The motion labs we sell to keep asking for something you wear on your right arm that records what the arm does: a passive exoskeleton covering the shoulder, the elbow and the bend of the wrist. Cameras lose the arm whenever it goes behind the body, so they want joint angles read directly, in steps of 0.1° or finer, plus a rough idea of forearm twist. It only records and never pushes the wearer. Expect five suits a year. I'd like parts and outside work to land near €2,500 a suit.

It's for adults with about 360 mm between the shoulder joints and upper arms up to 330 mm round, and it should adjust for 60 mm of difference in arm length. They need to swing the arm 60° across the chest, take it from 45° behind the body to 150° overhead (leaning outward on the way is fine), bend the elbow 110° and the wrist 30° each way. People will run into the ends of travel, so count on 10 N m at each shoulder joint, 18 at the elbow and 7 at the wrist. That's roughly 70 N pushed on the upper arm, or 100 N on the forearm or palm. The suit shouldn't drag the arm down when it hangs. Everything including electronics should stay under 2.5 kg, cables aside. It's used indoors, standing a step or two from a computer, and it runs off one of its ordinary USB ports (5 V, 0.5 A).

You know our place: a small instrument workshop with manual and CNC machines, printers, a welding bench and a sewing corner. Within an hour's drive there are firms for casting, moulding, sheet work, plating, springs, composites and circuit boards.

---

**What the arm asks for**

The wearer supplies all the motion, so each joint only has to turn freely, hold its axis and read its angle. The loads come from the end stops and from people leaning on the arm. The worst one is 70 N at the upper cuff, about 140 mm from the shoulder centre. At the joint itself that is 10 N m, but the same push travels back through the other shoulder joints on a longer lever. I assume that a push on the forearm is held by the strapped upper arm before it reaches the shoulder.

Three shoulder axes, an elbow and a wrist make five joints. The shoulder axes should meet in the wearer's shoulder centre. If one missed it by 30 mm, a 60° swing would drag the cuff 2 × 30 × sin 30° = 30 mm along the skin. So the swing joint stands 128 mm above the centre, the abduction joint 128 mm behind it and the flexion joint 168 mm outside it, joined by right-angled links. The upper arm then steps 50 mm in towards the sleeve.

**What it stands on**

The chain needs a base that sits on the shoulders. A rigid aluminium frame is one way, but an arch 600 mm long, 70 mm wide and 4 mm thick weighs about 450 g. The same arch in two layers of 3 mm HDPE weighs about 240 g and gives with the body. I choose football-style pads: two shells, doubled under the arch, laced in front, linked behind and held by underarm straps. Moulded shells would need tools for ten pieces a year, which the price rules out. Mine are laser-cut flat and bent hot over a form. The right arch is clamped between a mounting plate and a backing plate by four M4 screws.

**Links that adjust**

Tubes with clamps would adjust smoothly, but they slip and have to be measured each time. I use flat ladder links, 36 mm wide and 4 mm thick, with two rows of 3.4 mm holes at 10 mm pitch. They are laser-cut, need no tooling and adjust in countable steps. Brackets sawn from 35 × 35 × 4 angle turn the corners. Clearance holes let a lap skew, so two 2 mm spring pins square each of the five laps that set an axis.

The shoulder bar decides the alloy. With the arm forward against the swing stop, 70 N acts 116 + 140 = 256 mm from the bar and bends it flatwise with 18 N m. Beside a window and two holes, 17.2 mm of metal is left, a modulus of 17.2 × 4² / 6 = 46 mm³, so the stress is about 390 MPa. 6061-T6 yields near 275. Making it 5 mm thick would bring 6061 to 250 MPa, with no real margin and a quarter more weight. The links round the shoulder, their brackets and the mounting plate are therefore 7075-T6, at about 460 MPa. The 390 MPa leaves out the notch at each hole, where repeated hits can start a crack. Without windows the bar would see 390 × 17.2 / 29.2 = 230 MPa, so they must go. The same push twists the rear link, which has still to be worked out. The links down the arm stay in 6061-T6.

**One joint, five times**

At 25 joints a year, one design for all five saves set-ups and spares. Plain bushes would be cheaper, but 0.05 mm of play over a 14 mm base moves the palm, 530 mm away, by about 2 mm. Each joint has two 698 ball bearings 14 mm apart on an 8 mm shaft of cold-drawn 303 stainless. The first sits in the housing's nose, which passes through the link, as near the load as it can get. The adapter disc's spigot clamps the outer rings against a lip, so they can't shift endways.

At the elbow, 100 N at the forearm cuff acts 92 mm from the second bearing and puts 100 × 92 / 14 = 660 N on the first, against a static rating of 910 N. At the flexion joint the cuff load alone gives about 750 N. With the stop's push I estimate 810 N. At the abduction joint it is 70 × 277 / 14 = 1,390 N, which is over the rating. I come back to that below.

The housing, adapter and hub are turned from 6061 bar. A bought optical encoder with 1,024 pulses, counted four times, gives 360 / 4,096 = 0.088° a step. An absolute encoder would spare the zeroing, but it costs more five times over. A button press with the arm hanging does the job. A slit coupling keeps link loads out of the encoder.

**Stops**

One 4 mm pin at 14 mm radius would take 18 N m as 1,290 N and push on the bearings as well. Bent over 11.75 mm, it would see 2,400 MPa. Two opposed pins share the load as a couple, 640 N and 1,200 MPa each, against roughly 2,000 MPa for steel of 60 HRC. That counts on both touching at once, which laser-cut slots don't ensure, so the slot ends must be milled to match. They run in arc slots in the next link.

Flexion needs 45° back plus 150° up, and two opposed slots can't each sweep more than 180°. That joint stops on a single 8 mm post, 27.7 mm from the axis, which meets two ears on the drop link with 360 N.

**The hanging weight**

The chain pulls down with an estimated 1.1 N m about the abduction axis. A counterweight would add mass, so I stretch a coil spring between the rear link and the shoulder bar. With the arm hanging it is stretched about 85 mm. At 0.19 N/mm that is 16 N on a 72 mm lever, or 1.15 N m. It fades to 0.7 N m with the joint at 45° and is just taut at full abduction, so the wearer lifts the rest.

**Cuffs and hand**

ABS half-shells carry leather bands that close with hook-and-loop. A ring bearing for forearm twist would be bulky, so the forearm turns inside its soft cuff. Two small tilt sensors, on the hand and on the cuff, are meant to show the twist, but the wrist hinge keeps the hand piece in line with the cuff, so they see only what the links and straps give. The hand plate stands on two posts from the wrist bracket, and webbing closes round the palm.

**Leads and box**

Electronics on the body would put weight on the shoulders, so the counter sits in a small folded box on the floor. Each encoder has its own 3.8 mm lead, at least 3.5 m long, hanging free and held in a strain-relief bushing at the box. Loose leads can trip the wearer, so they must be gathered in one sleeve and led off behind the pads, with slack for each joint. How much each one needs has to be tried on a moving arm. The controller takes 0.1 A and the encoders 5 × 0.03 A. With the small loads that is about 0.26 A.

**Putting it together**

The pads come first, with the mounting plate and its hub. Bearings are pressed onto each shaft, the shaft goes into its housing, and the housing is screwed to its link. The encoder follows on its adapter, and the coupling is tightened through two key holes. The links push together from the shoulder outward, and each hub is locked by a set screw and an end screw. The spring is hooked on near the end. An encoder comes off again with two M2 screws, once its coupling is loosened.

**Check against the brief**

- Angle step 0.1°: met, 0.088°. Forearm twist: missed, since no joint lets the hand piece turn with it. The wrist bar must ride on a curved track round the forearm, read by a potentiometer, since tilt sensors see no twist in a plumb forearm; its bulk has to be worked out.
- Across the chest 60°: missed. The joint sweeps 67° with the arm first lifted sideways, but from straight ahead the pads stop it sooner. At shoulder height the arm would have to cross the whole front plate of the right pad, so flat webbing must take that plate's place. What then steadies the mount, and whether the wearer's chest lets the arm go so far, has to be tried. Behind 45°: met, 50°. Elbow 110°: met, 127°. Wrist 30° each way: met, 34° and 55°.
- Overhead 150°: met, 168°, but only leaning out. Straight ahead, the cuff meets the mount at about 135°.
- Shoulder span 360 mm: met, drawn for 364 mm. Upper arm 330 mm round: met, 370 mm. Length adjustment 60 mm: met, about 80 mm in 10 mm steps.
- Stop loads: bearings and stops hold at flexion, elbow and wrist, where the levers are shorter, once the slot ends are milled, but twist in the arm links is to be tested. 100 N at the forearm cuff twists its bar with about 7 N m, and I estimate 250 MPa at the edge of a stop slot, against a yield near 275. The drop link gets more, 70 × 0.128 = 9 N m from the upper cuff. If either takes a set, both must be 7075-T6 too. Missed as a repeated load at swing and abduction, where the first bearing sees 1.5 times its static rating and the shaft about 365 MPa of its 400. People will run into these stops, so both joints need a 10 mm shaft, at 365 × (8/10)³ = 187 MPa, in ball bearings rated well above 1,390 N. Those need wider housings and link ends, which ends the single joint design. The model that follows has neither this nor the other changes I name, and all of them hold up its release.
- Hanging drag: to be tested. The spring gives 1.15 N m against an estimated 1.1. The track will add to that weight, so the spring must be matched to it.
- Mass 2.5 kg: to be weighed. Adding up the pieces comes near 2.25 kg with the box. A football pad's flap and cap over the left shoulder would carry nothing and add 0.2 kg, which would leave a margin of only 0.05 kg, so the pads have neither. The larger joints and the track must still fit into the 0.25 kg that is left. Whether that is enough, the scales must show.
- A step or two from the computer: not shown for the wrist lead. It needs about 0.75 m along the arm and links and 1.4 m down to the floor, which leaves 1.35 m of its 3.5 m for the steps and the slack. If the trial uses that up, it must be longer. USB port: met, 0.26 A of 0.5 A.
- €2,500: not costed. Laser-cut sheet, hot bending without moulds and incremental encoders serve it, but the second joint size and the track will add to it.

Another weak spot is sideways lift. The mount leans 12°, so the arm rises only 59° from plumb before the side joint nears the top one. The wider top joint will cost some more of that. There is no T-pose, and whether the labs can do without one is still to be asked.

design.py (build123d, millimetres) builds the pieces and their assembly, and ends with product, the parts list, where each made piece names the folder of its shop programs. Part 1 of 3:

FILE: design.py
"""One-arm motion-recording exoskeleton: five encoder joints on football shoulder pads, tethered to a counter box."""
import functools
import math

from build123d import *


# ---------------------------------------------------------------- pose and ranges, in degrees
SHOULDER = (-195, 0, 630)  # the wearer's right shoulder centre, where the first three axes meet
PAD_ROLL = 6  # the chain's weight pulls the pads down on its side
PAD_SPLAY = 6  # each shell leans out from the middle plane
SHOULDER_SPAN = 364  # between the shoulder centres
JOINTS = ("shoulder swing", "shoulder abduction", "shoulder flexion", "elbow", "wrist")
POSE = (-6, 14, 22, 22, -20)  # each joint from its zero: square to the mount, arm hanging straight
# Swing stops short of the back plate, abduction of the top unit, and backward flexion of the shoulder bar.
LIMITS = ((-27, 67), (-26, 71), (-50, 168), (0, 127), (-55, 34))
STRAIGHT = (-90, -90, 90, 180, 180)  # from a housing's link to the hub's link, with the joint at zero
SENSE = (-1, 1, 1, 1, 1)  # the swing housing rides on the moving link
HOUSING_TURNS = (0, 0, 180, 0, 90)  # of each housing on its link; they set the line of the stop pins, and keep the hub's set screw in reach
FLEXION = 2  # this joint turns too far for a pair of pins, and stops on a post further out

# ---------------------------------------------------------------- ladder links
LINK_W, LINK_T = 36, 4  # 100 N at the forearm cuff twists its bar with 7.3 N m: 150 MPa, and 250 at the edge of a stop slot
LINK_CORNER = 3
TAIL = 20  # past a joint's axis
HEAD_D, HEAD_BLEND = 46, 10  # a hub's link is wider round its stop slots
EAR_R, EAR_TIP_R = 30, 0.8  # the drop link's two ears, which meet the stop post
PITCH, ROW = 10, 12  # two rows of holes
FIRST_HOLE, FIRST_SHOULDER_HOLE = 30, 32
M3_CLEAR = 3.4
WINDOW_W, WINDOW_L, WINDOW_WEB, WINDOW_R = 12, 34, 10, 2
WINDOW_FROM, WINDOW_END = 27, 7
PILOT_PLAY = 0.3
GAP = 6  # between the two links of a joint
TOP = 128  # shoulder centre to the top housing
BACK = 128  # to the rear housing
SIDE = 168  # to the side housing
UPPER_ARM, FOREARM = 250, 210
STEP_AT, STEP = 90, 50  # the upper arm steps in toward the sleeve
TOP_ARM_L, REAR_LINK_L, SHOULDER_BAR_L, SIDE_ARM_L = 118, 118, 158, 108
DROP_LINK_L, UPPER_BAR_L, FOREARM_BAR_L, WRIST_BAR_L = 108, 165, 175, 75
FOREARM_LAP = (150, 170)  # screws through both forearm bars, from the elbow
SPARE_ANCHORS = (102, 112)  # two more screws in the shoulder bar's upper row
ANGLE_LEG = 35  # aluminium angle 35 x 35 x 4
ANGLE_HOLES = (10, 20, 30)
ANGLE_WINDOW, ANGLE_WINDOW_R = (13, 27), 2.5
# Two spring pins square each lap that sets an axis. The three others lie square to the elbow's axis, so zeroing takes out their skew.
LAP_PIN_D, LAP_PIN_AT, LAP_PIN_WALL = 2, 25, 0.4  # ISO 8752, from the bracket's heel
MOUNT_X, MOUNT_W, MOUNT_NOSE_R = (-HEAD_D / 2, 78), HEAD_D, 14
MOUNT_HOLES = [(x, y) for x in (30, 70) for y in (-12.5, 12.5)]  # four M4 on 40 x 25
M4_CLEAR = 4.5
BACKING_X, BACKING_W, BACKING_T = (24, 76), 38, 4

# ---------------------------------------------------------------- joint unit; z runs out from the face of the housing's link
HOUSING_D, HOUSING_L = 36, 23
FLANGE_T = 3
FLUTE_W = 6.5
HOUSING_PCD = 30
NOSE_D, NOSE_L = 22, 9
# Two ball bearings 698, static rating 910 N, stand 14 apart and bear 12.7 N m of tilt. 100 N at the forearm cuff puts 650 N on the
# elbow's first bearing, and 155 MPa in its shaft.
BEARING_BORE, BEARING_D, BEARING_W = 8, 19, 6
INNER_RING_D = 11.5
LIP_D, LIP_T = 16.5, 1
COLLAR_D, COLLAR_L = 10, 8  # parts the bearings
SPACER_PLAY = 0.1  # a spacer of the collar's length parts their outer rings
BEARING_Z = (LIP_T - NOSE_L, LIP_T - NOSE_L + BEARING_W + COLLAR_L)
STACK_Z = BEARING_Z[1] + BEARING_W
ROOM_D, ROOM_Z = 20, STACK_Z - 1  # the coupling's room
LEAD = 0.4  # chamfers
# Two opposed pins take a stop's load as a couple, which passes the bearings by: 640 N and 1200 MPa each at 18 N m.
PIN_D, PIN_L, PIN_R, PIN_DEEP = 4, 26, 14, 12.5  # hardened, ISO 8734
PIN_HOLE, PIN_NOTCH, SLOT_PLAY = 3.97, 4.2, 0.5  # reamed under size, for a press fit; the notches in the link clock the housing
STOP_POST_AT, STOP_POST_D = (25, -ROW), 8  # on the side arm; 70 N at the cuff puts 360 N on it, and 810 N on the first bearing
KEY_HOLE_D = 3
COUPLING_D, COUPLING_L, COUPLING_Z = 10, 10, STACK_Z + 0.5
GRUBS = ((COUPLING_Z + 2.5, 90), (COUPLING_Z + 7.5, 270))  # height and direction of the coupling's set screws and their key holes
STUB_D, STUB_END, STUB_FLAT = 4, COUPLING_Z + 4.5, 1.5  # the shaft's end in the coupling
ADAPTER_T, ADAPTER_GAP = 3, 0.4
ADAPTER_Z = HOUSING_L + ADAPTER_GAP
SPIGOT_L, SPIGOT_BORE, SPIGOT_PLAY = ADAPTER_Z - STACK_Z, 17.4, 0.04
ADAPTER_PCD, M2_CLEAR, M2_DEEP = 30, 2.4, 6.5
ENCODER_D, ENCODER_L = 23, 22
BOSS_D, BOSS_L, ENCODER_PCD, M16_CLEAR, M16_DEEP = 9, 1.5, 14, 1.8, 4.5  # the encoder's face
ENCODER_Z = ADAPTER_Z + ADAPTER_T
GLAND_R, GLAND_D, GLAND_L = 6, 5.5, 3
HUB_Z = -(2 * LINK_T + GAP)  # the hub lies behind the next link
HUB_D, HUB_L, HUB_PCD = 24, 8, 18
HUB_PILOT_D, HUB_PILOT_PLAY, REAM_STOCK = 11, 0.04, 0.5  # the link's hole is cut small and reamed
HUB_GRUB_Z = HUB_Z - HUB_L / 2
SEAT_D, SEAT_FLAT, SEAT_FLAT_L = 7.98, 3.5, 6  # the shaft in the hub
SHAFT_END = HUB_Z - HUB_L + 0.5  # short of the hub's end, so that the end screw clamps
END_WASHER_D, END_WASHER_T = 12, 1
M3_DEEP, M4_DEEP = 8.5, 9.5

# ---------------------------------------------------------------- balance spring
# 0.19 N/mm: it lifts 1.15 N m against the hanging chain's 1.1, and is still taut at full abduction. The wearer lifts the rest of a raised arm.
SPRING_WIRE, SPRING_D, SPRING_COILS, SPRING_FREE = 1, 12.5, 36, 54
SPRING_ARMS = (112, 92)  # the posts, from the abduction axis
SPRING_Y = BACK + 14
POST_D, POST_NECK, POST_GROOVE, POST_TIP = 6, 3, 2, 3.5  # the tip, from the middle of the groove

# ---------------------------------------------------------------- cuffs and hand piece
CUFF_T, BAND_T, LINER_T = 3, 2, 4
TAPE_T, TAPE_W = 2, 50  # hook-and-loop tape, closed
BUSH_D, WASHER_D, WASHER_T = 6, 9, 0.8  # a cuff screw clamps the shell through a bush, and its washer traps the band
UPPER_POST_AT, UPPER_POST_L = 140, 30
UPPER_SHELL, UPPER_BAND = (60, 180), (74, 152)  # from the shoulder axis
# As drawn the upper cuff is 265 round inside; let out to a lap of 30 it closes on 370.
UPPER_CUFF_W, UPPER_CUFF_DEEP, UPPER_SHELL_DEEP, UPPER_CUFF_R = 100, 72, 40, 32
FORE_POST_AT, FORE_POST_L = 180, 35
FORE_BAND = (158, 210)  # from the elbow axis
FORE_CUFF_W, FORE_CUFF_DEEP, FORE_SHELL_DEEP, FORE_CUFF_R = 72, 64, 27, 34
CUFF_FLAT = 15  # half the flat back that the posts stand on
HAND_BEND_AT, HAND_BEND, HAND_LEG, HAND_RADIUS = 23, 25, 20, 5
HAND_POST_AT, HAND_POST_L = 13, 20  # along the bracket's leg
PLATE_T, PLATE_W, PLATE_END = 2, 42, 84
PLATE_HEEL, PLATE_HEEL_TURN, PLATE_TIP, PLATE_R = 13, 32, 12, 4  # the plate's upper end steps in, and its tip lies flat along the wrist
HAND_PAD_FROM = 3
HEEL_PAD, HEEL_PAD_R, HEEL_PAD_PROUD = (24, 16), 7, 1
PALM_AT, PALM_W, PALM_DEEP = 36, 82, 54
SENSOR = (16, 14, 6)  # tilt sensor
SENSOR_AT = 66
CLIP_D, CLIP_W, CLIP_T, CLIP_REACH, CLIP_END, CLIP_GAP = 4, 10, 1.2, 10, 15, 0.2  # P-clip that takes the pull of the sensors' wires

# ---------------------------------------------------------------- pads; x runs in from the shoulder centre, s along the sheet from its front end
SHELL_T, LINING_T = 3, 10
PAD_DEPTH, PAD_HEM, PAD_KNEE, PAD_CROWN = 112, -120, 46, 54
PAD_TOP = TOP - GAP - 2 * LINK_T - SHELL_T / 2
CHEST_R, ARCH_R = 112, 65
OUTER_EDGE = [(84, 0, 22), (74, 66, 300), (66, 128, 200), (46, 188, 200), (20, 240, 70)]  # x, s, corner radius
NECK_EDGE = [(152, 0, 14), (158, 70, 200), (157, 112, 25), (124, 163, 200), (104, 205, 200), (90, 262, 100)]
BACK_OUTER_EDGE = [(86, 0, 22), (82, 205, 40), (20, 256, 40)]  # s from the rear end
BACK_NECK_EDGE = [(150, 0, 20), (152, 165, 30), (110, 208, 60), (90, 262, 100)]
RIVET_HOLE = 4.2
ARCH_RIVETS = [(81, 115), (96, 112)]
CURVE_S, INNER_RIVET, OUTER_RIVET, CREST_RIVET = 174, 97, 77, 35
BACK_RIVET = (95, 115)
LACE_RIVETS = [(138, 106), (135, 21)]
VENT_D, VENTS = 6, [(87, 148), (97, 14), (110, 10), (126, 9)]
VENT_SLOTS = [(108, 126, 52, 3), (91, 79, 36, 4)]  # x, s, length, width
BUCKLE_S, STUD_X, KEYHOLE_X, KEYHOLE_D = 40, 120, 135, 7
KEYHOLE_NECK, NECK_AT, NECK_R = 2.7, 3.5, 8  # the 3 mm stud snaps past this waist, with about 20 N
KEYHOLE_SLIT, SLIT_OFF = (30, 2.2), 7.5  # a slit on each side lets the waist spring open
STIFFENER_NECK = [(104, 104, 5), (104, 176, 10), (90, 205, 40), (76, 262, 40)]  # clear of the vent and the trim, the same behind
LINING_FROM, INLAY_IN = 100, 3
COVER_TAB, COVER_SEAM = (88, 122), (72, 88)  # x and s of the ends that are stitched to the shell
TRIM_FROM, TRIM_LAP, TRIM_PROUD, TRIM_T = 121, 13, 4, 9
LACE_STRIP = [(127, 7, 4), (171, 2, 16), (176, 118, 16), (127, 118, 4)]
LACE_D, LACE_HOLES = 5.5, [(166 - k, 92 - 23 * k) for k in range(4)]
BACK_LINK_SPAN, BACK_LINK_W, BACK_LINK_S = 80, 24, (28, 105)
WEB_W, WEB_T, WEB_R = 38, 1.2, 1.9  # webbing, and its tightest fold
STRAP_X, STRAP_R, STRAP_ANCHOR = 32, 40, 100
STRAP_DROOP = 9  # each strap slopes down from its stud
TAIL_TURN, TAIL_L = 42, 52  # the tail is held on the strap by hook-and-loop tape, through this angle, and then stands off
TIP_SKEW, TIP_TURN, TIP_R, TIP_L = 30, 174, 2, 26  # its end hangs over
BUCKLE_X, BUCKLE_SIZE, BUCKLE_T, BUCKLE_LIFT = 92, (28, 46), 2, 3
BUCKLE_BAR, BUCKLE_SLOT, TONGUE_W, TONGUE_EYE = 8, (6, 40), 6, 9.5
TEETH, TOOTH_PITCH, TOOTH_H = 9, 4, 1.6  # on the outer bar, where they bite the tail
STUD_PLAY = 0.4  # the stud is set over a feeler, so that it slides in its keyhole

# ---------------------------------------------------------------- counter box on the floor
BOX_AT = (-540, -490, 3)
BOX_T, BOX_R, BOX_GAP = 1, 1.5, 0.5
BOARD, BOARD_T = (130, 70), 1.6
BOARD_HOLES = [(x, y) for x in (-61, 61) for y in (-29, 29)]
LOW_POST, HIGH_POST = 8, 35
BOARD_Z = BOX_T + LOW_POST
BOARD_TOP = BOARD_Z + BOARD_T
LID_Z = BOARD_TOP + HIGH_POST
BAY = 26  # between the sockets and the rear wall, for the plugs and the bare cores
BOX_L, BOX_W = BOARD[0] + 6, BOARD[1] + 3 + BAY  # inside
PORT_X = [18.5 * (k - 2.5) for k in range(6)]  # five encoders, then the tilt sensors
PORT_WAYS = (5, 5, 5, 5, 5, 6)
XH_PITCH, XH_RIM, XH_DEEP, XH_H, XH_MOUTH = 2.5, 4.9, 11.5, 7, 7  # JST XH side-entry socket
PLUG_L, PLUG_FLANGE = 7.8, 0.8  # JST XHP housing
CABLE_D, WIRE_D, CABLE_L = 3.8, 1.4, 3500  # each lead is at least so long: a standing wearer can reach overhead, a step from the box
BUSHINGS = 5 * [(8, 7.3, 3.8, 4.8, 12)] + [(10, 9, 5, 5.6, 14)]  # strain relief: hole, its flats, cord, head's height, length
MODULE, MODULE_AT = (51, 21, 1), (39, -10)
USB_Z = BOARD_TOP + 2.4
SWITCH_AT, BUTTON_AT, LAMP_AT = (-42, -10), (-14, -10), (3, -10)
SWITCH_CUT, BUTTON_CUT, LAMP_CUT = (19.2, 13), 12.2, 3.3
BUTTON_D, BUTTON_THREAD, BUTTON_DEEP, BUTTON_TABS = 12, 12, 18, (2.5, 5)  # tabs: from the middle, and their length
WIRE_PITCH = 4.2  # of the pads under them
FEET = [(x, y) for x in (-46, 46) for y in (-26, 26 + BAY)]
HOST_AT = (BOX_AT[0] + 165, BOX_AT[1] - 125, 4)
COIL_R, COIL_Y = 50, 280  # the spare lengths of the leads lie coiled on the floor behind the box, one round the other
LOOP_L = 30  # slack in the lid's wires, so that it can be lifted and tipped aside

UP, DOWN = (Align.CENTER, Align.CENTER, Align.MIN), (Align.CENTER, Align.CENTER, Align.MAX)


# ================================================================ sheet features
def face_up(face):
    return face if face.normal_at().Z > 0 else -face


def outline(corners):
    """A face through corners (x, y) or (x, y, radius)."""
    with BuildSketch() as flat:
        Polygon(*[c[:2] for c in corners], align=None)
        for c in corners:
            if len(c) > 2 and c[2]:
                fillet(flat.vertices().sort_by_distance(c[:2])[0], c[2])
    return face_up(flat.face())


@functools.cache
def chords(face):
    spots = [[tuple(edge @ (n / 60)) for n in range(61)] for edge in face.outer_wire().edges()]
    return [pair for row in spots for pair in zip(row, row[1:])]


def across(face, s):
    """From where to where a flat face reaches in x, at y = s."""
    hits = [a[0] + (b[0] - a[0]) * (s - a[1]) / (b[1] - a[1]) for a, b in chords(face) if (a[1] <= s) != (b[1] <= s)]
    return min(hits), max(hits)


def kinks(face):
    """The stations at which an outline has a sharp corner."""
    edges = face.outer_wire().order_edges()
    return sorted({round((a @ 1).Y, 4) for a, b in zip(edges, edges[1:] + edges[:1]) if (a % 1).get_angle(b % 0) > 1})


class Fold:
    """A sheet bent about axes along X. Its middle line runs from (y, z) through corners (y, z, radius) to (y, z).
    In the flat, x stays x and s is the length along the sheet; k places the neutral layer."""

    def __init__(self, thickness, *points, k=0.5):
        self.thickness, self.points, self.k = thickness, points, k
        legs = list(zip(points, points[1:]))
        self.headings = [math.degrees(math.atan2(b[1] - a[1], b[0] - a[0])) for a, b in legs]
        self.turns = [0, *((b - a + 180) % 360 - 180 for a, b in zip(self.headings, self.headings[1:])), 0]
        setback = [p[2] * math.tan(math.radians(abs(turn) / 2)) if turn else 0 for p, turn in zip(points, self.turns)]
        self.runs, self.length = [], 0  # start, length, place, radius, angle
        place = Location((0, *points[0][:2]), (self.headings[0], 0, 0))
        for i, (a, b) in enumerate(legs):
            pieces = [(math.dist(a[:2], b[:2]) - setback[i] - setback[i + 1], 0, 0)]
            if turn := self.turns[i + 1]:
                pieces.append((math.radians(abs(turn)) * (b[2] + (k - 0.5) * thickness), b[2], turn))
            for length, radius, angle in pieces:
                self.runs.append((self.length, length, place, radius, angle))
                self.length += length
                place = self.at(self.length)

    def find(self, s):
        i = max([0] + [i for i, run in enumerate(self.runs) if run[0] <= s])
        return i, (s - self.runs[i][0]) / self.runs[i][1]

    def at(self, s, x=0, height=0):
        """A place on the sheet: x across, y along, z square to it."""
        i, share = self.find(s)
        _, length, place, radius, angle = self.runs[i]
        centre = Pos(0, 0, math.copysign(radius, angle))
        return place * (centre * Rot(share * angle, 0, 0) * centre.inverse() if angle else Pos(0, share * length, 0)) * Pos(x, 0, height)

    def station(self, run, share=0.0):
        return self.runs[run][0] + share * self.runs[run][1]

    def under(self, other, s):
        """The station that lies over or under station s of a parallel sheet."""
        return self.station(*other.find(s))

    def layer(self, height, thickness):
        """A parallel sheet."""
        points = []
        for i, (p, turn) in enumerate(zip(self.points, self.turns)):
            way = math.radians(self.headings[max(i - 1, 0)] + turn / 2)
            reach = height / math.cos(math.radians(turn / 2))
            points.append((p[0] - reach * math.sin(way), p[1] + reach * math.cos(way), p[2] - height * math.copysign(1, turn) if turn else 0))
        return Fold(thickness, *points)

    def bend(self, blank):
        """The blank, bent up."""
        rim, t, solids = Face(blank.outer_wire()), self.thickness, []
        box = rim.bounding_box()
        for start, length, place, radius, angle in self.runs:
            low, high = max(start, box.min.Y), min(start + length, box.max.Y)
            if high - low < 1e-3:
                continue
            if not angle:
                strip = Face.make_rect(box.size.X + 2, high - low, Plane((box.center().X, (low + high) / 2, 0)))
                solids += [Solid.extrude(place * Pos(0, -start, -t / 2) * f, Plane(place).z_dir * t) for f in (rim & strip).faces()]
                continue
            knots = [low, *(s for s in kinks(rim) if low + 0.05 < s < high - 0.05), high]
            for a, b in zip(knots, knots[1:]):
                count = 4 + round((b - a) / 6)
                stations = [a + (b - a) * n / count for n in range(count + 1)]
                spans = [across(rim, min(max(s, a + 1e-5), b - 1e-5)) for s in stations]
                sections = [self.at(s, (x0 + x1) / 2) * Wire.make_rect(x1 - x0, t, Plane.XZ) for s, (x0, x1) in zip(stations, spans)]
                if all(math.dist(span, spans[0]) < 1e-4 for span in spans):
                    centre = (place * Pos(0, 0, math.copysign(radius, angle))).position
                    solids.append(Solid.revolve(Face(sections[0]), abs(angle) * (b - a) / length, Axis(centre, (math.copysign(1, angle), 0, 0))))
                else:
                    solids.append(Solid.make_loft(sections))
        sheet = solids[0].fuse(*solids[1:], tol=1e-3)
        holes = []
        for wire in blank.inner_wires():
            s = wire.bounding_box().center().Y
            place = self.at(s)
            deep = t + wire.bounding_box().size.Y / 10
            holes.append(Solid.extrude(place * Pos(0, -s, -deep / 2 - 0.1) * Face(wire), Plane(place).z_dir * (deep + 0.2)))
        return sheet.cut(*holes) if holes else sheet


def flat_piece(blank, thickness):
    with BuildPart() as piece:
        extrude(blank, thickness, dir=(0, 0, 1))
    return piece.part


def bent_piece(blank, fold):
    shape = fold.bend(blank)
    with BuildPart() as piece:
        add(shape)
    return piece.part


def band_blank(fold, x0, x1, holes=(), corner=0, hole=M3_CLEAR):
    """A strip of one width, as long as its fold."""
    with BuildSketch() as blank:
        with Locations(((x0 + x1) / 2, fold.length / 2)):
            Rectangle(abs(x1 - x0), fold.length)
        if corner:
            fillet(blank.vertices(), corner)
        if holes:
            with Locations(*holes):
                Circle(hole / 2, mode=Mode.SUBTRACT)
    return blank.face()


def ring(diameter, count=4, first=45):
    """Points on a bolt circle."""
    turns = [math.radians(first + 360 * n / count) for n in range(count)]
    return [(diameter / 2 * math.cos(a), diameter / 2 * math.sin(a)) for a in turns]


# ================================================================ links
def stop_spots(joint):
    """Radius and direction of a joint's stop pins, or of its stop post, on the housing's link."""
    if joint == FLEXION:
        return [(math.hypot(*STOP_POST_AT), math.degrees(math.atan2(*STOP_POST_AT[::-1])))]
    return [(PIN_R, HOUSING_TURNS[joint] + turn) for turn in (0, 180)]


def housing_seat(joint):
    """Pilot and four screws of a joint housing, and the notches of its stop pins or the hole of the stop post."""
    with BuildSketch() as holes:
        Circle((NOSE_D + PILOT_PLAY) / 2)
        with Locations(*ring(HOUSING_PCD)):
            Circle(M3_CLEAR / 2)
        if joint == FLEXION:
            with Locations(STOP_POST_AT):
                Circle(M4_CLEAR / 2)
        else:
            SlotCenterToCenter(2 * PIN_R, PIN_NOTCH, rotation=HOUSING_TURNS[joint])
    return holes.sketch


def hub_seat(joint):
    """The hub's pilot as it is cut, and the arc slots whose ends stop the joint"""
    first, last = sorted(-STRAIGHT[joint] - SENSE[joint] * limit for limit in LIMITS[joint])
    width = (STOP_POST_D if joint == FLEXION else PIN_D) + SLOT_PLAY
    with BuildSketch() as holes:
        Circle((HUB_PILOT_D - REAM_STOCK) / 2)
        for radius, turn in stop_spots(joint):
            play = math.degrees(SLOT_PLAY / 2 / radius)
            SlotArc(Edge.make_circle(radius, start_angle=turn + first + play, end_angle=turn + last - play), width)
    return holes.sketch


def ladder_blank(length, seat, first=FIRST_HOLE, head=0):
    """A link from its joint's axis along +x: two rows of holes, windows between them."""
    room = length - WINDOW_END - WINDOW_FROM + WINDOW_WEB
    count = math.ceil(room / (WINDOW_L + WINDOW_WEB))
    window, tail = room // count - WINDOW_WEB, LINK_CORNER if head else TAIL
    with BuildSketch() as blank:
        with Locations(((length - tail) / 2, 0)):
            RectangleRounded(length + tail, LINK_W, LINK_CORNER)
        if head:
            Circle(head / 2)
            fillet(blank.vertices().filter_by_position(Axis.X, 1, head / 2).filter_by(lambda v: abs(v.Y) > ROW), HEAD_BLEND)
        with Locations(*[(x, y) for x in range(first, length - 4, PITCH) for y in (-ROW, ROW)]):
            Circle(M3_CLEAR / 2, mode=Mode.SUBTRACT)
        with Locations(*[(WINDOW_FROM + window / 2 + n * (window + WINDOW_WEB), 0) for n in range(count)]):
            RectangleRounded(window, WINDOW_W, WINDOW_R, mode=Mode.SUBTRACT)
        add(seat, mode=Mode.SUBTRACT)
    return blank.face()


def top_arm_blank():
    return ladder_blank(TOP_ARM_L, housing_seat(0), FIRST_SHOULDER_HOLE)


def rear_link_blank():
    return ladder_blank(REAR_LINK_L, housing_seat(1), FIRST_SHOULDER_HOLE)


def shoulder_bar_blank():
    return ladder_blank(SHOULDER_BAR_L, hub_seat(1), FIRST_SHOULDER_HOLE, HEAD_D)


def side_arm_blank():
    return ladder_blank(SIDE_ARM_L, housing_seat(2), FIRST_SHOULDER_HOLE)


def drop_link_blank():
    face = ladder_blank(DROP_LINK_L, hub_seat(FLEXION), head=2 * EAR_R)
    with BuildSketch() as blank:
        add(face)
        fillet(blank.vertices().filter_by(lambda v: abs(Vector(v).length - EAR_R) < 0.01).sort_by(Axis.X)[:2], EAR_TIP_R)
    return blank.face()


def upper_arm_bar_blank():
    return ladder_blank(UPPER_BAR_L, housing_seat(3))


def forearm_bar_blank():
    return ladder_blank(FOREARM_BAR_L, hub_seat(3), head=HEAD_D)


def wrist_bar_blank():
    return ladder_blank(WRIST_BAR_L, housing_seat(4))


def lap_pins(heel):
    """Where a link is drilled for its two spring pins, if its bracket's heel lies at x = heel."""
    return [(heel - LAP_PIN_AT, row) for row in (-ROW, ROW)]


TOP_ARM_PINS, REAR_LINK_PINS, SHOULDER_BAR_PINS, SIDE_ARM_PINS = map(lap_pins, (BACK + LINK_T, TOP + LINK_T, SIDE + LINK_T, BACK - GAP))


def link_piece(blank, hub=False, pins=(), fold=None):
    """Cut, and bent if it has a fold; then reamed and tapped for a hub, and drilled for spring pins."""
    sheet = fold.bend(blank) if fold else flat_piece(blank, LINK_T)
    with BuildPart() as link:
        add(sheet)
        if hub:
            Hole(HUB_PILOT_D / 2)
            with Locations(*ring(HUB_PCD)):
                Hole(3 / 2)  # M3
        if pins:
            with Locations(*pins):
                Hole(LAP_PIN_D / 2)
    return link.part


def make_top_arm():
    return link_piece(top_arm_blank(), pins=TOP_ARM_PINS)


def make_rear_link():
    return link_piece(rear_link_blank(), pins=REAR_LINK_PINS)


def make_shoulder_bar():
    return link_piece(shoulder_bar_blank(), hub=True, pins=SHOULDER_BAR_PINS)


def make_side_arm():
    return link_piece(side_arm_blank(), pins=SIDE_ARM_PINS)


def make_drop_link():
    return link_piece(drop_link_blank(), hub=True)


def make_upper_arm_bar():
    return link_piece(upper_arm_bar_blank())


def make_forearm_bar():
    return link_piece(forearm_bar_blank(), hub=True)


def make_wrist_bar():
    return link_piece(wrist_bar_blank())


def make_corner_bracket():
    """Sawn from angle; the legs run along +x and +y."""
    with BuildPart() as bracket:
        with BuildSketch():
            Rectangle(ANGLE_LEG, LINK_T, align=Align.MIN)
            Rectangle(LINK_T, ANGLE_LEG, align=Align.MIN)
        extrude(amount=LINK_W / 2, both=True)
        with BuildSketch(Plane.XZ, Plane.YZ):
            with Locations(*[(a, row) for a in ANGLE_HOLES for row in (-ROW, ROW)]):
                Circle(M3_CLEAR / 2)
            with Locations((LAP_PIN_AT, -ROW), (LAP_PIN_AT, ROW)):
                Circle(LAP_PIN_D / 2)
            with Locations((sum(ANGLE_WINDOW) / 2, 0)):
                RectangleRounded(ANGLE_WINDOW[1] - ANGLE_WINDOW[0], WINDOW_W, ANGLE_WINDOW_R)
        extrude(amount=LINK_T, both=True, mode=Mode.SUBTRACT)
    return bracket.part


def mounting_plate_blank():
    """Its outer corners are well rounded, since a raised arm can come against them."""
    seat, (nose, end), half = hub_seat(0), MOUNT_X, MOUNT_W / 2
    plate = outline([(nose, -half, MOUNT_NOSE_R), (end, -half, LINK_CORNER), (end, half, LINK_CORNER), (nose, half, MOUNT_NOSE_R)])
    with BuildSketch() as blank:
        add(plate)
        with Locations(*MOUNT_HOLES):
            Circle(M4_CLEAR / 2, mode=Mode.SUBTRACT)
        add(seat, mode=Mode.SUBTRACT)
    return blank.face()


def make_mounting_plate():
    return link_piece(mounting_plate_blank(), hub=True)


def backing_plate_blank():
    with BuildSketch() as blank:
        with Locations((sum(BACKING_X) / 2, 0)):
            RectangleRounded(BACKING_X[1] - BACKING_X[0], BACKING_W, LINK_CORNER)
    return blank.face()


def make_backing_plate():
    blank = backing_plate_blank()
    with BuildPart() as plate:
        extrude(blank, BACKING_T)
        with Locations(*MOUNT_HOLES):
            Hole(4 / 2)  # M4
    return plate.part


# ================================================================ joint unit
def flutes():
    """Four flutes that take the heads of the housing screws."""
    with BuildSketch() as cut:
        with PolarLocations(HOUSING_PCD / 2 + FLUTE_W, 4, 45):
            SlotCenterToCenter(2 * FLUTE_W, FLUTE_W)
    return cut.sketch


def make_housing():
    cut, outer, nose, seat, room = flutes(), HOUSING_D / 2, NOSE_D / 2, BEARING_D / 2, ROOM_D / 2
    with BuildPart() as housing:
        with BuildSketch(Plane.XZ):
            Polygon((LIP_D / 2, -NOSE_L), (nose - LEAD, -NOSE_L), (nose, LEAD - NOSE_L), (nose, 0), (outer - LEAD, 0), (outer, LEAD),
                    (outer, HOUSING_L - LEAD), (outer - LEAD, HOUSING_L), (room + LEAD, HOUSING_L), (room, HOUSING_L - LEAD), (room, ROOM_Z + room - seat),
                    (seat, ROOM_Z), (seat, BEARING_Z[0]), (LIP_D / 2, BEARING_Z[0]), align=None)
        revolve(axis=Axis.Z)
        extrude(Pos(0, 0, FLANGE_T) * cut, HOUSING_L, mode=Mode.SUBTRACT)
        with Locations(*ring(HOUSING_PCD)):
            Hole(M3_CLEAR / 2)
        with Locations(*ring(2 * PIN_R, 2, 0)):
            Cylinder(PIN_HOLE / 2, PIN_DEEP, align=UP, mode=Mode.SUBTRACT)
        with Locations(*[(x, y, HOUSING_L) for x, y in ring(ADAPTER_PCD, 2, 0)]):
            Hole(2 / 2, M2_DEEP)  # M2
        with Locations(*[radial(z, turn, 0) for z, turn in GRUBS]):
            Cylinder(KEY_HOLE_D / 2, HOUSING_D, align=UP, mode=Mode.SUBTRACT)
    return housing.part


def make_adapter_disc():
    """Carries the encoder; its spigot centres it, and clamps the bearings' outer rings against the housing's lip."""
    cut = flutes()
    with BuildPart() as disc:
        Cylinder(HOUSING_D / 2, ADAPTER_T, align=UP)
        Cylinder((ROOM_D - SPIGOT_PLAY) / 2, SPIGOT_L, align=DOWN)
        Cylinder(SPIGOT_BORE / 2, SPIGOT_L, align=DOWN, mode=Mode.SUBTRACT)
        Hole(BOSS_D / 2)
        chamfer(disc.faces().sort_by(Axis.Z)[-1].edges() + disc.faces().sort_by(Axis.Z)[0].outer_wire().edges(), LEAD)
        extrude(cut, ADAPTER_T, mode=Mode.SUBTRACT)
        with Locations(*ring(ADAPTER_PCD, 2, 0)):
            Hole(M2_CLEAR / 2)
        with Locations(*ring(ENCODER_PCD, 3, 0)):
            Hole(M16_CLEAR / 2)
        with Locations(*[radial(z - ADAPTER_Z, turn, 0) for z, turn in GRUBS]):
            Cylinder(KEY_HOLE_D / 2, HOUSING_D, mode=Mode.SUBTRACT)  # right through, so that it fits either way round
    return disc.part


def make_joint_shaft():
    """From cold-drawn bar: hub seat, two bearing seats with a collar between, and a stub for the coupling"""
    seat, journal, collar, stub = SEAT_D / 2, BEARING_BORE / 2, COLLAR_D / 2, STUB_D / 2
    with BuildPart() as shaft:
        with BuildSketch(Plane.XZ):
            Polygon((0, SHAFT_END), (seat - LEAD, SHAFT_END), (seat, SHAFT_END + LEAD), (seat, BEARING_Z[0] - LEAD), (journal, BEARING_Z[0]),
                    (journal, BEARING_Z[1] - COLLAR_L), (collar, BEARING_Z[1] - COLLAR_L), (collar, BEARING_Z[1]), (journal, BEARING_Z[1]),
                    (journal, STACK_Z - LEAD), (journal - LEAD, STACK_Z), (stub, STACK_Z), (stub, STUB_END - LEAD), (stub - LEAD, STUB_END), (0, STUB_END), align=None)
        revolve(axis=Axis.Z)
        with Locations((0, 0, SHAFT_END)):
            Cylinder(4 / 2, M4_DEEP, align=UP, mode=Mode.SUBTRACT)  # M4
        with Locations((0, SEAT_FLAT, SHAFT_END)):
            Box(COLLAR_D, 1, SEAT_FLAT_L, align=(Align.CENTER, Align.MIN, Align.MIN), mode=Mode.SUBTRACT)
        with Locations((0, STUB_FLAT, COUPLING_Z)):
            Box(COLLAR_D, 1, STUB_END, align=(Align.CENTER, Align.MIN, Align.MIN), mode=Mode.SUBTRACT)
    return shaft.part


def make_bearing_spacer():
    return sleeve(LIP_D, BEARING_D - SPACER_PLAY, COLLAR_L)


def make_hub():
    """Its pilot passes through the link and clamps the first bearing's inner ring."""
    bore, pilot, flange = BEARING_BORE / 2, (HUB_PILOT_D - HUB_PILOT_PLAY) / 2, HUB_D / 2
    tip, end = BEARING_Z[0], HUB_Z - HUB_L
    with BuildPart() as hub:
        with BuildSketch(Plane.XZ):
            Polygon((bore, end), (flange - LEAD, end), (flange, end + LEAD), (flange, HUB_Z), (pilot, HUB_Z),
                    (pilot, tip - LEAD), (pilot - LEAD, tip), (bore + LEAD, tip), (bore, tip - LEAD), align=None)
        revolve(axis=Axis.Z)
        with Locations(*ring(HUB_PCD)):
            Hole(M3_CLEAR / 2)
        with Locations(radial(HUB_GRUB_Z, 90, 0)):
            Cylinder(3 / 2, HUB_D, align=UP, mode=Mode.SUBTRACT)  # M3 set screw
    return hub.part


def radial(z, turn, radius):
    """A place beside the joint's axis, with its z pointing outward."""
    return Pos(0, 0, z) * Rot(0, 0, turn) * Pos(radius, 0, 0) * Rot(0, 90, 0)


def make_encoder():
    with BuildPart() as encoder:
        Cylinder(ENCODER_D / 2, ENCODER_L, align=UP)
        fillet(encoder.edges().sort_by(Axis.Z)[-1], 1.5)
        Cylinder((BOSS_D - 0.03) / 2, BOSS_L, align=DOWN)
        with Locations((GLAND_R, 0, ENCODER_L)):
            Cone(GLAND_D / 2, GLAND_D / 2 - 0.5, GLAND_L, align=UP)
        with Locations((0, 0, -BOSS_L)):
            Cylinder(STUB_D / 2 + 0.05, 10, align=UP, mode=Mode.SUBTRACT)
        with Locations(*ring(ENCODER_PCD, 3, 0)):
            Cylinder(1.6 / 2, M16_DEEP, align=UP, mode=Mode.SUBTRACT)
    return encoder.part


def make_encoder_shaft():
    with BuildPart() as shaft:
        with Locations((0, 0, STUB_END + 1)):
            Cylinder(STUB_D / 2, ENCODER_Z - STUB_END + 7, align=UP)
        with Locations((0, -STUB_FLAT, COUPLING_Z + COUPLING_L + 1)):
            Box(STUB_D, 1, COUPLING_L, align=(Align.CENTER, Align.MAX, Align.MAX), mode=Mode.SUBTRACT)
    return shaft.part


def make_coupling():
    with BuildPart() as coupling:
        with Locations((0, 0, COUPLING_Z)):
            Cylinder(COUPLING_D / 2, COUPLING_L, align=UP)
            Hole(STUB_D / 2)
        with Locations(*[(side * 1.5, 0, COUPLING_Z + COUPLING_L / 2 + side * 0.7) for side in (-1, 1)]):
            Box(COUPLING_D, COUPLING_D, 0.5, mode=Mode.SUBTRACT)  # the slits that let it flex
        with Locations(*[radial(z, turn, 0) for z, turn in GRUBS]):
            Cylinder(2 / 2, COUPLING_D, align=UP, mode=Mode.SUBTRACT)
    return coupling.part


# ================================================================ balance spring
LONG_POST_L = SPRING_Y + POST_TIP - (BACK - LINK_T - GAP)
SHORT_POST_L = SPRING_Y + POST_TIP - BACK


def spring_post(length):
    with BuildPart() as post:
        Cylinder(POST_D / 2, length, align=UP)
        chamfer(post.edges().sort_by(Axis.Z)[-1], LEAD)
        with BuildSketch(Plane.XZ):
            with Locations((POST_D / 2, length - POST_TIP)):
                Rectangle(POST_D - POST_NECK, POST_GROOVE)  # for the hook
        revolve(axis=Axis.Z, mode=Mode.SUBTRACT)
        Cylinder(3 / 2, M3_DEEP, align=UP, mode=Mode.SUBTRACT)  # M3
    return post.part


def make_long_spring_post():
    return spring_post(LONG_POST_L)


def make_short_spring_post():
    return spring_post(SHORT_POST_L)


def make_balance_spring():
    return sleeve(SPRING_D - 2 * SPRING_WIRE, SPRING_D, SPRING_L)


# ================================================================ cuffs: x runs along the limb, z from the cuff's back toward the limb
def cuff_folds(width, deep, shell_deep, round_r):
    """Shell, band, liner and tape of a cuff. The band laps over itself, hook to loop, round the whole far side."""
    half, back, lip = width / 2, CUFF_T + BAND_T / 2, width / 2 - CUFF_FLAT
    far, lap = back + deep, BAND_T + TAPE_T
    start = far + lap - round_r - 1
    inside = Fold(BAND_T, (half, shell_deep), (half, back, lip), (-half, back, lip), (-half, shell_deep))
    tape = Fold(TAPE_T, (lap / 2 - half, start), (lap / 2 - half, far + lap / 2, round_r - lap / 2), (half + lap / 2, far + lap / 2, round_r + lap / 2), (half + lap / 2, far - round_r - 1))
    band = Fold(BAND_T, (lap - half, start), (lap - half, far, round_r - lap), (half, far, round_r), (half, back, lip), (-half, back, lip), (-half, far + lap, round_r),
                (half + lap, far + lap, round_r + lap), (half + lap, far - round_r - 1.5))
    return inside.layer((BAND_T + CUFF_T) / 2, CUFF_T), band, inside.layer(-(BAND_T + LINER_T) / 2, LINER_T), tape


UPPER_SHELL_FOLD, UPPER_BAND_FOLD, UPPER_LINER_FOLD, UPPER_TAPE_FOLD = cuff_folds(UPPER_CUFF_W, UPPER_CUFF_DEEP, UPPER_SHELL_DEEP, UPPER_CUFF_R)
FORE_SHELL_FOLD, FORE_BAND_FOLD, FORE_LINER_FOLD, FORE_TAPE_FOLD = cuff_folds(FORE_CUFF_W, FORE_CUFF_DEEP, FORE_SHELL_DEEP, FORE_CUFF_R)


def post_holes(fold, run, at):
    return [(at, fold.station(run, 0.5) + row) for row in (-ROW, ROW)]


def upper_cuff_shell_blank():
    return band_blank(UPPER_SHELL_FOLD, *UPPER_SHELL, post_holes(UPPER_SHELL_FOLD, 2, UPPER_POST_AT), 2)


def upper_cuff_band_blank():
    return band_blank(UPPER_BAND_FOLD, *UPPER_BAND, post_holes(UPPER_BAND_FOLD, 6, UPPER_POST_AT), hole=BUSH_D + 0.3)


def upper_cuff_liner_blank():
    return band_blank(UPPER_LINER_FOLD, *UPPER_BAND, post_holes(UPPER_LINER_FOLD, 2, UPPER_POST_AT), hole=WASHER_D + 1)  # the screw heads lie below the foam


def forearm_cuff_shell_blank():
    return band_blank(FORE_SHELL_FOLD, *FORE_BAND, post_holes(FORE_SHELL_FOLD, 2, FORE_POST_AT), 2)


def forearm_cuff_band_blank():
    return band_blank(FORE_BAND_FOLD, *FORE_BAND, post_holes(FORE_BAND_FOLD, 6, FORE_POST_AT), hole=BUSH_D + 0.3)


def forearm_cuff_liner_blank():
    return band_blank(FORE_LINER_FOLD, *FORE_BAND, post_holes(FORE_LINER_FOLD, 2, FORE_POST_AT), hole=WASHER_D + 1)


def make_upper_cuff_shell():
    return bent_piece(upper_cuff_shell_blank(), UPPER_SHELL_FOLD)


def make_upper_cuff_band():
    return bent_piece(upper_cuff_band_blank(), UPPER_BAND_FOLD)


def make_upper_cuff_liner():
    return bent_piece(upper_cuff_liner_blank(), UPPER_LINER_FOLD)


def make_forearm_cuff_shell():
    return bent_piece(forearm_cuff_shell_blank(), FORE_SHELL_FOLD)


def make_forearm_cuff_band():
    return bent_piece(forearm_cuff_band_blank(), FORE_BAND_FOLD)


def make_forearm_cuff_liner():
    return bent_piece(forearm_cuff_liner_blank(), FORE_LINER_FOLD)


def closed_tape(fold, middle, width):
    return bent_piece(band_blank(fold, middle - width / 2, middle + width / 2), fold)


# ================================================================ hand piece: y runs down the hand, z away from it
def toward(start, length, heading):
    return start[0] + length * math.cos(math.radians(heading)), start[1] + length * math.sin(math.radians(heading))


HAND_KNEE = (HAND_BEND_AT, LINK_T / 2)
HAND_BRACKET_FOLD = Fold(LINK_T, (-HEAD_D / 2, LINK_T / 2), (*HAND_KNEE, HAND_RADIUS + LINK_T / 2), toward(HAND_KNEE, HAND_LEG, HAND_BEND), k=0.43)
HEEL = toward((0, 0), -PLATE_HEEL, PLATE_HEEL_TURN)
HAND_PLATE_FOLD = Fold(PLATE_T, toward(HEEL, -PLATE_TIP, -HAND_BEND), (*HEEL, PLATE_R), (0, 0, PLATE_R), (PLATE_END, 0), k=0.43)
PALM_FOLD = Fold(WEB_T, (-PALM_W / 2 + 20, -PALM_DEEP), (PALM_W / 2, -PALM_DEEP, 22), (PALM_W / 2, WEB_T / 2, 18), (-PALM_W / 2, WEB_T / 2, 18),
                 (-PALM_W / 2, -PALM_DEEP - WEB_T - TAPE_T, 20), (PALM_W / 2 - 22, -PALM_DEEP - WEB_T - TAPE_T))
PALM_TAPE_FOLD = Fold(TAPE_T, *[(y, -PALM_DEEP - (WEB_T + TAPE_T) / 2) for y in (-PALM_W / 2 + 20, PALM_W / 2 - 22)])


def hand_bracket_blank():
    length, axis, half, seat = HAND_BRACKET_FOLD.length, HEAD_D / 2, LINK_W / 2, hub_seat(4)
    strip = outline([(half, axis), (half, length, LINK_CORNER), (-half, length, LINK_CORNER), (-half, axis)])
    with BuildSketch() as blank:
        add(strip)
        with Locations(*[(row, length - HAND_LEG + HAND_POST_AT) for row in (-ROW, ROW)]):
            Circle(M3_CLEAR / 2, mode=Mode.SUBTRACT)
        with Locations(Location((0, axis), 90)):
            Circle(HEAD_D / 2)
            add(seat, mode=Mode.SUBTRACT)
    return blank.face()


def hand_plate_blank():
    length, half = HAND_PLATE_FOLD.length, PLATE_W / 2
    plate = outline([(10, 0, 6), (half, 36, 10), (half, length, 14), (-half, length, 14), (-half, 36, 10), (-10, 0, 6)])
    with BuildSketch() as blank:
        add(plate)
        with Locations(*[(row, length - PLATE_END + HAND_POST_AT) for row in (-ROW, ROW)]):
            Circle(M3_CLEAR / 2, mode=Mode.SUBTRACT)
        with Locations(*[(row, length - PLATE_END + PALM_AT) for row in (-ROW, ROW)]):
            Circle(RIVET_HOLE / 2, mode=Mode.SUBTRACT)
    return blank.face()


def hand_pad_blank():
    """Keeps the heads of screws and rivets off the back of the hand"""
    half, end = PLATE_W / 2 - 1, PLATE_END - 1
    face = outline([(half, HAND_PAD_FROM, 3), (half, end, 13), (-half, end, 13), (-half, HAND_PAD_FROM, 3)])
    with BuildSketch() as blank:
        add(face)
        with Locations(*[(row, y) for row in (-ROW, ROW) for y in (HAND_POST_AT, PALM_AT)]):
            Circle(7.5 / 2, mode=Mode.SUBTRACT)
    return blank.face()


def palm_strap_blank():
    return band_blank(PALM_FOLD, -WEB_W / 2, WEB_W / 2, post_holes(PALM_FOLD, 4, 0), hole=RIVET_HOLE)


def heel_pad_blank():
    """Covers the plate's tip and its edges; its face lies level with the forearm cuff's liner"""
    with BuildSketch() as blank:
        with Locations((0, HEEL_PAD[1] / 2 - HEEL_PAD_PROUD)):
            RectangleRounded(*HEEL_PAD, HEEL_PAD_R)
    return blank.face()


def make_heel_pad():
    return flat_piece(heel_pad_blank(), LINER_T)


def make_hand_bracket():
    return link_piece(hand_bracket_blank(), hub=True, fold=HAND_BRACKET_FOLD)


def make_hand_plate():
    return bent_piece(hand_plate_blank(), HAND_PLATE_FOLD)


def make_hand_pad():
    return flat_piece(hand_pad_blank(), LINER_T)


def make_palm_strap():
    return bent_piece(palm_strap_blank(), PALM_FOLD)


def make_tilt_sensor():
    with BuildPart() as sensor:
        Box(*SENSOR, align=UP)
        fillet(sensor.edges().filter_by(Axis.Z), 2)
        chamfer(sensor.faces().sort_by(Axis.Z)[-1].edges(), 0.6)
    return sensor.part


def make_wire_clip():
    """The wires run along y through the loop; the rivet stands at +x."""
    loop = CLIP_D / 2 + CLIP_T
    with BuildPart() as clip:
        with BuildSketch(Plane.XZ):
            with Locations((0, loop)):
                Circle(loop)
            Rectangle(CLIP_END, 2 * CLIP_T + CLIP_GAP, align=Align.MIN)
            with Locations((0, loop)):
                Circle(CLIP_D / 2, mode=Mode.SUBTRACT)
            with Locations((0, CLIP_T)):
                Rectangle(CLIP_END, CLIP_GAP, align=Align.MIN, mode=Mode.SUBTRACT)
        extrude(amount=CLIP_W / 2, both=True)
        fillet(clip.edges().filter_by(Axis.Z).group_by(Axis.X)[-1], 0.4 * CLIP_W)
        with Locations((CLIP_REACH, 0)):
            Hole(RIVET_HOLE / 2 + 0.1)
    return clip.part


# ================================================================ pads; side is 1 on the wearer's right and -1 on the left
SHELL = Fold(SHELL_T, (-PAD_DEPTH, PAD_HEM), (-PAD_DEPTH, PAD_KNEE, CHEST_R), (-PAD_CROWN, PAD_TOP, ARCH_R),
             (PAD_CROWN, PAD_TOP, ARCH_R), (PAD_DEPTH, PAD_KNEE, CHEST_R), (PAD_DEPTH, PAD_HEM))
STIFFENER = SHELL.layer(-SHELL_T, SHELL_T)
LINING = SHELL.layer(-1.5 * SHELL_T - LINING_T / 2, LINING_T)
FACING = SHELL.layer(-1.5 * SHELL_T - LINING_T - WEB_T / 2, WEB_T)
COVER_END = [((SHELL_T + WEB_T) / 2 - PAD_DEPTH, PAD_HEM + COVER_SEAM[0], 0), ((SHELL_T + WEB_T) / 2 - PAD_DEPTH, PAD_HEM + COVER_SEAM[1], WEB_R),
             (FACING.points[0][0], PAD_HEM + LINING_FROM - 2, WEB_R)]
COVER = Fold(WEB_T, *COVER_END, *FACING.points[1:-1], *[(-y, z, r) for y, z, r in COVER_END[::-1]])
CREST = SHELL.length / 2
ARCH_AXIS_Z = PAD_HEM + SHELL.station(1)


def rear(x, s, *more):
    return (x, SHELL.length - s, *more)


def back_link_rivet(s):
    """Both back links have one length."""
    splay = math.radians(PAD_SPLAY)
    return rear(((SHOULDER_SPAN - BACK_LINK_SPAN) / 2 + (PAD_HEM + s) * math.sin(splay)) / math.cos(splay), s)


def on_strap(x):
    """The place on a shell that lies under x of its strap, which slopes down from the stud."""
    return toward((STUD_X, BUCKLE_S), x - STUD_X, STRAP_DROOP)


def stiffener_rivets():
    return [*ARCH_RIVETS, rear(*BACK_RIVET), (OUTER_RIVET, CURVE_S), (INNER_RIVET, CURVE_S), rear(INNER_RIVET, CURVE_S)]


def crest_holes(side):
    """The right arch is clamped by the mounting plate's screws, the left one by a rivet."""
    return ([(x, CREST + y) for x, y in MOUNT_HOLES], M4_CLEAR) if side > 0 else ([(CREST_RIVET, CREST)], RIVET_HOLE)


def sided(face, side):
    """The left piece is the right one's mirror image."""
    return face if side > 0 else face_up(mirror(face, Plane.YZ).face())


@functools.cache
def shell_outline():
    return outline([*NECK_EDGE, *[rear(*p) for p in BACK_NECK_EDGE[::-1]], *[rear(*p) for p in BACK_OUTER_EDGE], *OUTER_EDGE[::-1]])


def inlay_outline(fold, start, neck=None):
    """A layer under the arch, from station start in front to the same station behind, inside the shell's edges; it may have a neck edge of its own."""
    ends = [start, SHELL.length - start]
    edges = []
    for k, (front, back) in enumerate(((OUTER_EDGE, BACK_OUTER_EDGE), (NECK_EDGE, BACK_NECK_EDGE))):
        corners = [p for p in front + [rear(*p) for p in back[::-1]] if start + 20 < p[1] < ends[1] - 20]
        first, last = [(across(shell_outline(), s)[k], s, 5) for s in ends]
        edges.append([(x - INLAY_IN if k else x + INLAY_IN, s, min(r, 40)) for x, s, r in [first, *corners, last]])
    return outline([(x, fold.under(SHELL, s), r) for x, s, r in (neck or edges[1]) + edges[0][::-1]])

def shell_blank(side):
    face, (crest, crest_d) = shell_outline(), crest_holes(side)
    with BuildSketch() as blank:
        add(face)
        with Locations(*stiffener_rivets(), *LACE_RIVETS, *map(back_link_rivet, BACK_LINK_S), rear(*on_strap(STRAP_ANCHOR))):
            Circle(RIVET_HOLE / 2, mode=Mode.SUBTRACT)
        with Locations(*crest):
            Circle(crest_d / 2, mode=Mode.SUBTRACT)
        with Locations(*VENTS):
            Circle(VENT_D / 2, mode=Mode.SUBTRACT)
        for x, s, length, width in VENT_SLOTS:
            with Locations((x, s)):
                SlotOverall(length, width, rotation=90, mode=Mode.SUBTRACT)
        middle = ((STUD_X + KEYHOLE_X) / 2, BUCKLE_S)
        with Locations(middle):
            SlotCenterToCenter(KEYHOLE_X - STUD_X, M3_CLEAR, mode=Mode.SUBTRACT)  # the buckle's stud hooks in here
        with Locations(*[(STUD_X + NECK_AT, BUCKLE_S + way * (KEYHOLE_NECK / 2 + NECK_R)) for way in (-1, 1)]):
            Circle(NECK_R)
        with Locations((KEYHOLE_X, BUCKLE_S)):
            Circle(KEYHOLE_D / 2, mode=Mode.SUBTRACT)
        with Locations(middle), GridLocations(0, 2 * SLIT_OFF, 1, 2):
            SlotOverall(*KEYHOLE_SLIT, mode=Mode.SUBTRACT)
    return sided(blank.face(), side)


def stiffener_blank(side):
    """Doubles the arch from below"""
    neck = STIFFENER_NECK + [rear(*p) for p in STIFFENER_NECK[::-1]]
    face, (crest, crest_d) = inlay_outline(STIFFENER, neck[0][1], neck), crest_holes(side)
    with BuildSketch() as blank:
        add(face)
        for holes, d in ((stiffener_rivets(), RIVET_HOLE), (crest, crest_d)):
            with Locations(*[(x, STIFFENER.under(SHELL, s)) for x, s in holes]):
                Circle(d / 2, mode=Mode.SUBTRACT)
    return sided(blank.face(), side)


def lining_blank(side):
    """Closed-cell foam between the arch and the shoulder"""
    return sided(inlay_outline(LINING, LINING_FROM), side)


def lining_cover_blank(side):
    """The cloth that faces the foam, with a tab at each end"""
    face = inlay_outline(FACING, LINING_FROM + 1)
    with BuildSketch() as blank:
        with Locations((0, (COVER.length - FACING.length) / 2)):
            add(face)
        for s, end in ((0, Align.MIN), (COVER.length, Align.MAX)):
            with Locations((sum(COVER_TAB) / 2, s)):
                Rectangle(COVER_TAB[1] - COVER_TAB[0], COVER.station(4) + 6, align=(Align.CENTER, end))
    return sided(blank.face(), side)


def make_right_shell():
    return bent_piece(shell_blank(1), SHELL)


def make_left_shell():
    return bent_piece(shell_blank(-1), SHELL)


def make_right_stiffener():
    return bent_piece(stiffener_blank(1), STIFFENER)


def make_left_stiffener():
    return bent_piece(stiffener_blank(-1), STIFFENER)


def make_right_lining():
    return bent_piece(lining_blank(1), LINING)


def make_left_lining():
    return bent_piece(lining_blank(-1), LINING)


def make_right_lining_cover():
    return bent_piece(lining_cover_blank(1), COVER)


def make_left_lining_cover():
    return bent_piece(lining_cover_blank(-1), COVER)


@functools.cache
def make_right_neck_trim():
    """Padded binding, pushed over the neck edge."""
    with BuildSketch() as section:
        with Locations(((TRIM_PROUD - TRIM_LAP) / 2, 0)):
            SlotOverall(TRIM_LAP + TRIM_PROUD, TRIM_T)
        Rectangle(2 * TRIM_LAP, SHELL_T, align=(Align.MAX, Align.CENTER), mode=Mode.SUBTRACT)
    stations = [TRIM_FROM + (SHELL.length - CURVE_S - TRIM_FROM) * n / 30 for n in range(31)]
    sections = [SHELL.at(s, across(shell_outline(), s)[1] + 0.2) * Rot(90, 0, 0) * section.face().outer_wire() for s in stations]
    with BuildPart() as trim:
        add(Solid.make_loft(sections))
    return trim.part


def make_left_neck_trim():
    right = make_right_neck_trim()
    with BuildPart() as trim:
        mirror(right, Plane.YZ)
    return trim.part


def lace_strip_blank():
    face = outline(LACE_STRIP)
    with BuildSketch() as blank:
        add(face)
        with Locations(*LACE_HOLES):
            Circle(LACE_D / 2, mode=Mode.SUBTRACT)
        with Locations(*LACE_RIVETS):
            Circle(RIVET_HOLE / 2, mode=Mode.SUBTRACT)
        with Locations((KEYHOLE_X - 8, BUCKLE_S)):
            SlotCenterToCenter(16, KEYHOLE_D + 3, mode=Mode.SUBTRACT)  # room for the stud's head
    return blank.face()


def make_lace_strip():
    return flat_piece(lace_strip_blank(), SHELL_T)


def back_link_blank():
    """Ties the two back plates together"""
    with BuildSketch() as blank:
        SlotCenterToCenter(BACK_LINK_SPAN, BACK_LINK_W)
        with GridLocations(BACK_LINK_SPAN, 0, 2, 1):
            Circle(RIVET_HOLE / 2, mode=Mode.SUBTRACT)
    return blank.face()


def make_back_link():
    return flat_piece(back_link_blank(), SHELL_T)


def buckle_blank():
    """A toothed slide for 38 mm webbing, with a tongue for the stud."""
    reach = STUD_X - BUCKLE_X
    with BuildSketch() as blank:
        RectangleRounded(*BUCKLE_SIZE, 3)
        with Locations((reach / 2, 0)):
            SlotCenterToCenter(reach, TONGUE_W)
        with Locations((reach, 0)):
            Circle(TONGUE_EYE / 2)
        with GridLocations(BUCKLE_BAR + BUCKLE_SLOT[0], 0, 2, 1):
            RectangleRounded(*BUCKLE_SLOT, 1, mode=Mode.SUBTRACT)
        with Locations((-BUCKLE_BAR / 2 - BUCKLE_SLOT[0], 0)), GridLocations(0, TOOTH_PITCH, 1, TEETH):
            Polygon((0, -TOOTH_H), (TOOTH_H, 0), (0, TOOTH_H), align=None)
        with Locations((reach, 0)):
            Circle(3.2 / 2, mode=Mode.SUBTRACT)
    return blank.face()


def make_buckle():
    return flat_piece(buckle_blank(), BUCKLE_T)


def strap_folds():
    """The strap, from the back plate round the ribs, over the buckle's bar, past its teeth and back along itself; and the tape under its tail.
    Their y is the shell's x, their z the shell's y."""
    lie = PAD_DEPTH + (SHELL_T + WEB_T) / 2
    over, back, lift = lie + BUCKLE_LIFT + BUCKLE_T, lie + BUCKLE_LIFT - WEB_T, WEB_T + TAPE_T
    turn, dive, edge = BUCKLE_X + BUCKLE_BAR / 2 + 4, BUCKLE_X - BUCKLE_BAR / 2 - 1.5, BUCKLE_X - BUCKLE_SIZE[0] / 2

    def round_ribs(height, onward):
        setback = (STRAP_R + height) * math.tan(math.radians(TAIL_TURN / 2))
        corner = (STRAP_X + STRAP_R - setback, -lie - height)
        return (*corner, STRAP_R + height), toward(corner, setback + onward, 180 - TAIL_TURN)

    strap = Fold(WEB_T, (STRAP_ANCHOR + 12, lie), (STRAP_X, lie, STRAP_R), (STRAP_X, -lie, STRAP_R), (turn, -lie, WEB_R), (turn, -over, WEB_R), (dive, -over, WEB_R),
                 (dive - 2.5, -back, WEB_R), (edge - 1, -back, WEB_R), (edge - 4, -lie - lift, WEB_R), *round_ribs(lift, TAIL_L + TIP_L))
    return strap, Fold(TAPE_T, (STRAP_X + STRAP_R + 1, -lie - lift / 2), *round_ribs(lift / 2, 1))


STRAP, STRAP_TAPE_FOLD = strap_folds()
TIP_CORNER = (TIP_R * math.tan(math.radians(TIP_TURN / 2)) + 1, 0)
TIP = Fold(WEB_T, (0, 0), (*TIP_CORNER, TIP_R), toward(TIP_CORNER, TIP_CORNER[0] + 2 * TIP_L, -TIP_TURN))


def strap_blank():
    """A straight length of webbing."""
    return band_blank(STRAP, -WEB_W / 2, WEB_W / 2, [(0, 12)], hole=RIVET_HOLE)


def tip_line(side):
    """In the flat, the slanting line at which the strap's end hangs over."""
    return Location((0, STRAP.length - TIP_L), -side * TIP_SKEW)


def underarm_strap(side):
    blank, line = strap_blank(), tip_line(side)
    beyond = line * Pos(0, TIP_L) * Rectangle(2 * WEB_W, 2 * TIP_L).face()
    run, tip = STRAP.bend((blank - beyond).face()), TIP.bend(line.inverse() * (blank & beyond).face())
    with BuildPart() as strap:
        add(run.fuse(STRAP.at(line.position.Y) * Rot(line.orientation) * tip, tol=1e-3))
    return strap.part


def make_right_underarm_strap():
    return underarm_strap(1)


def make_left_underarm_strap():
    return underarm_strap(-1)


# ================================================================ counter box
def u_fold(inside, floor, rim, middle=0):
    near, far = (middle + way * (inside + BOX_T) / 2 for way in (-1, 1))
    return Fold(BOX_T, (near, rim), (near, floor, BOX_R + BOX_T / 2), (far, floor, BOX_R + BOX_T / 2), (far, rim), k=0.43)


TRAY_H = LID_Z - BOX_GAP
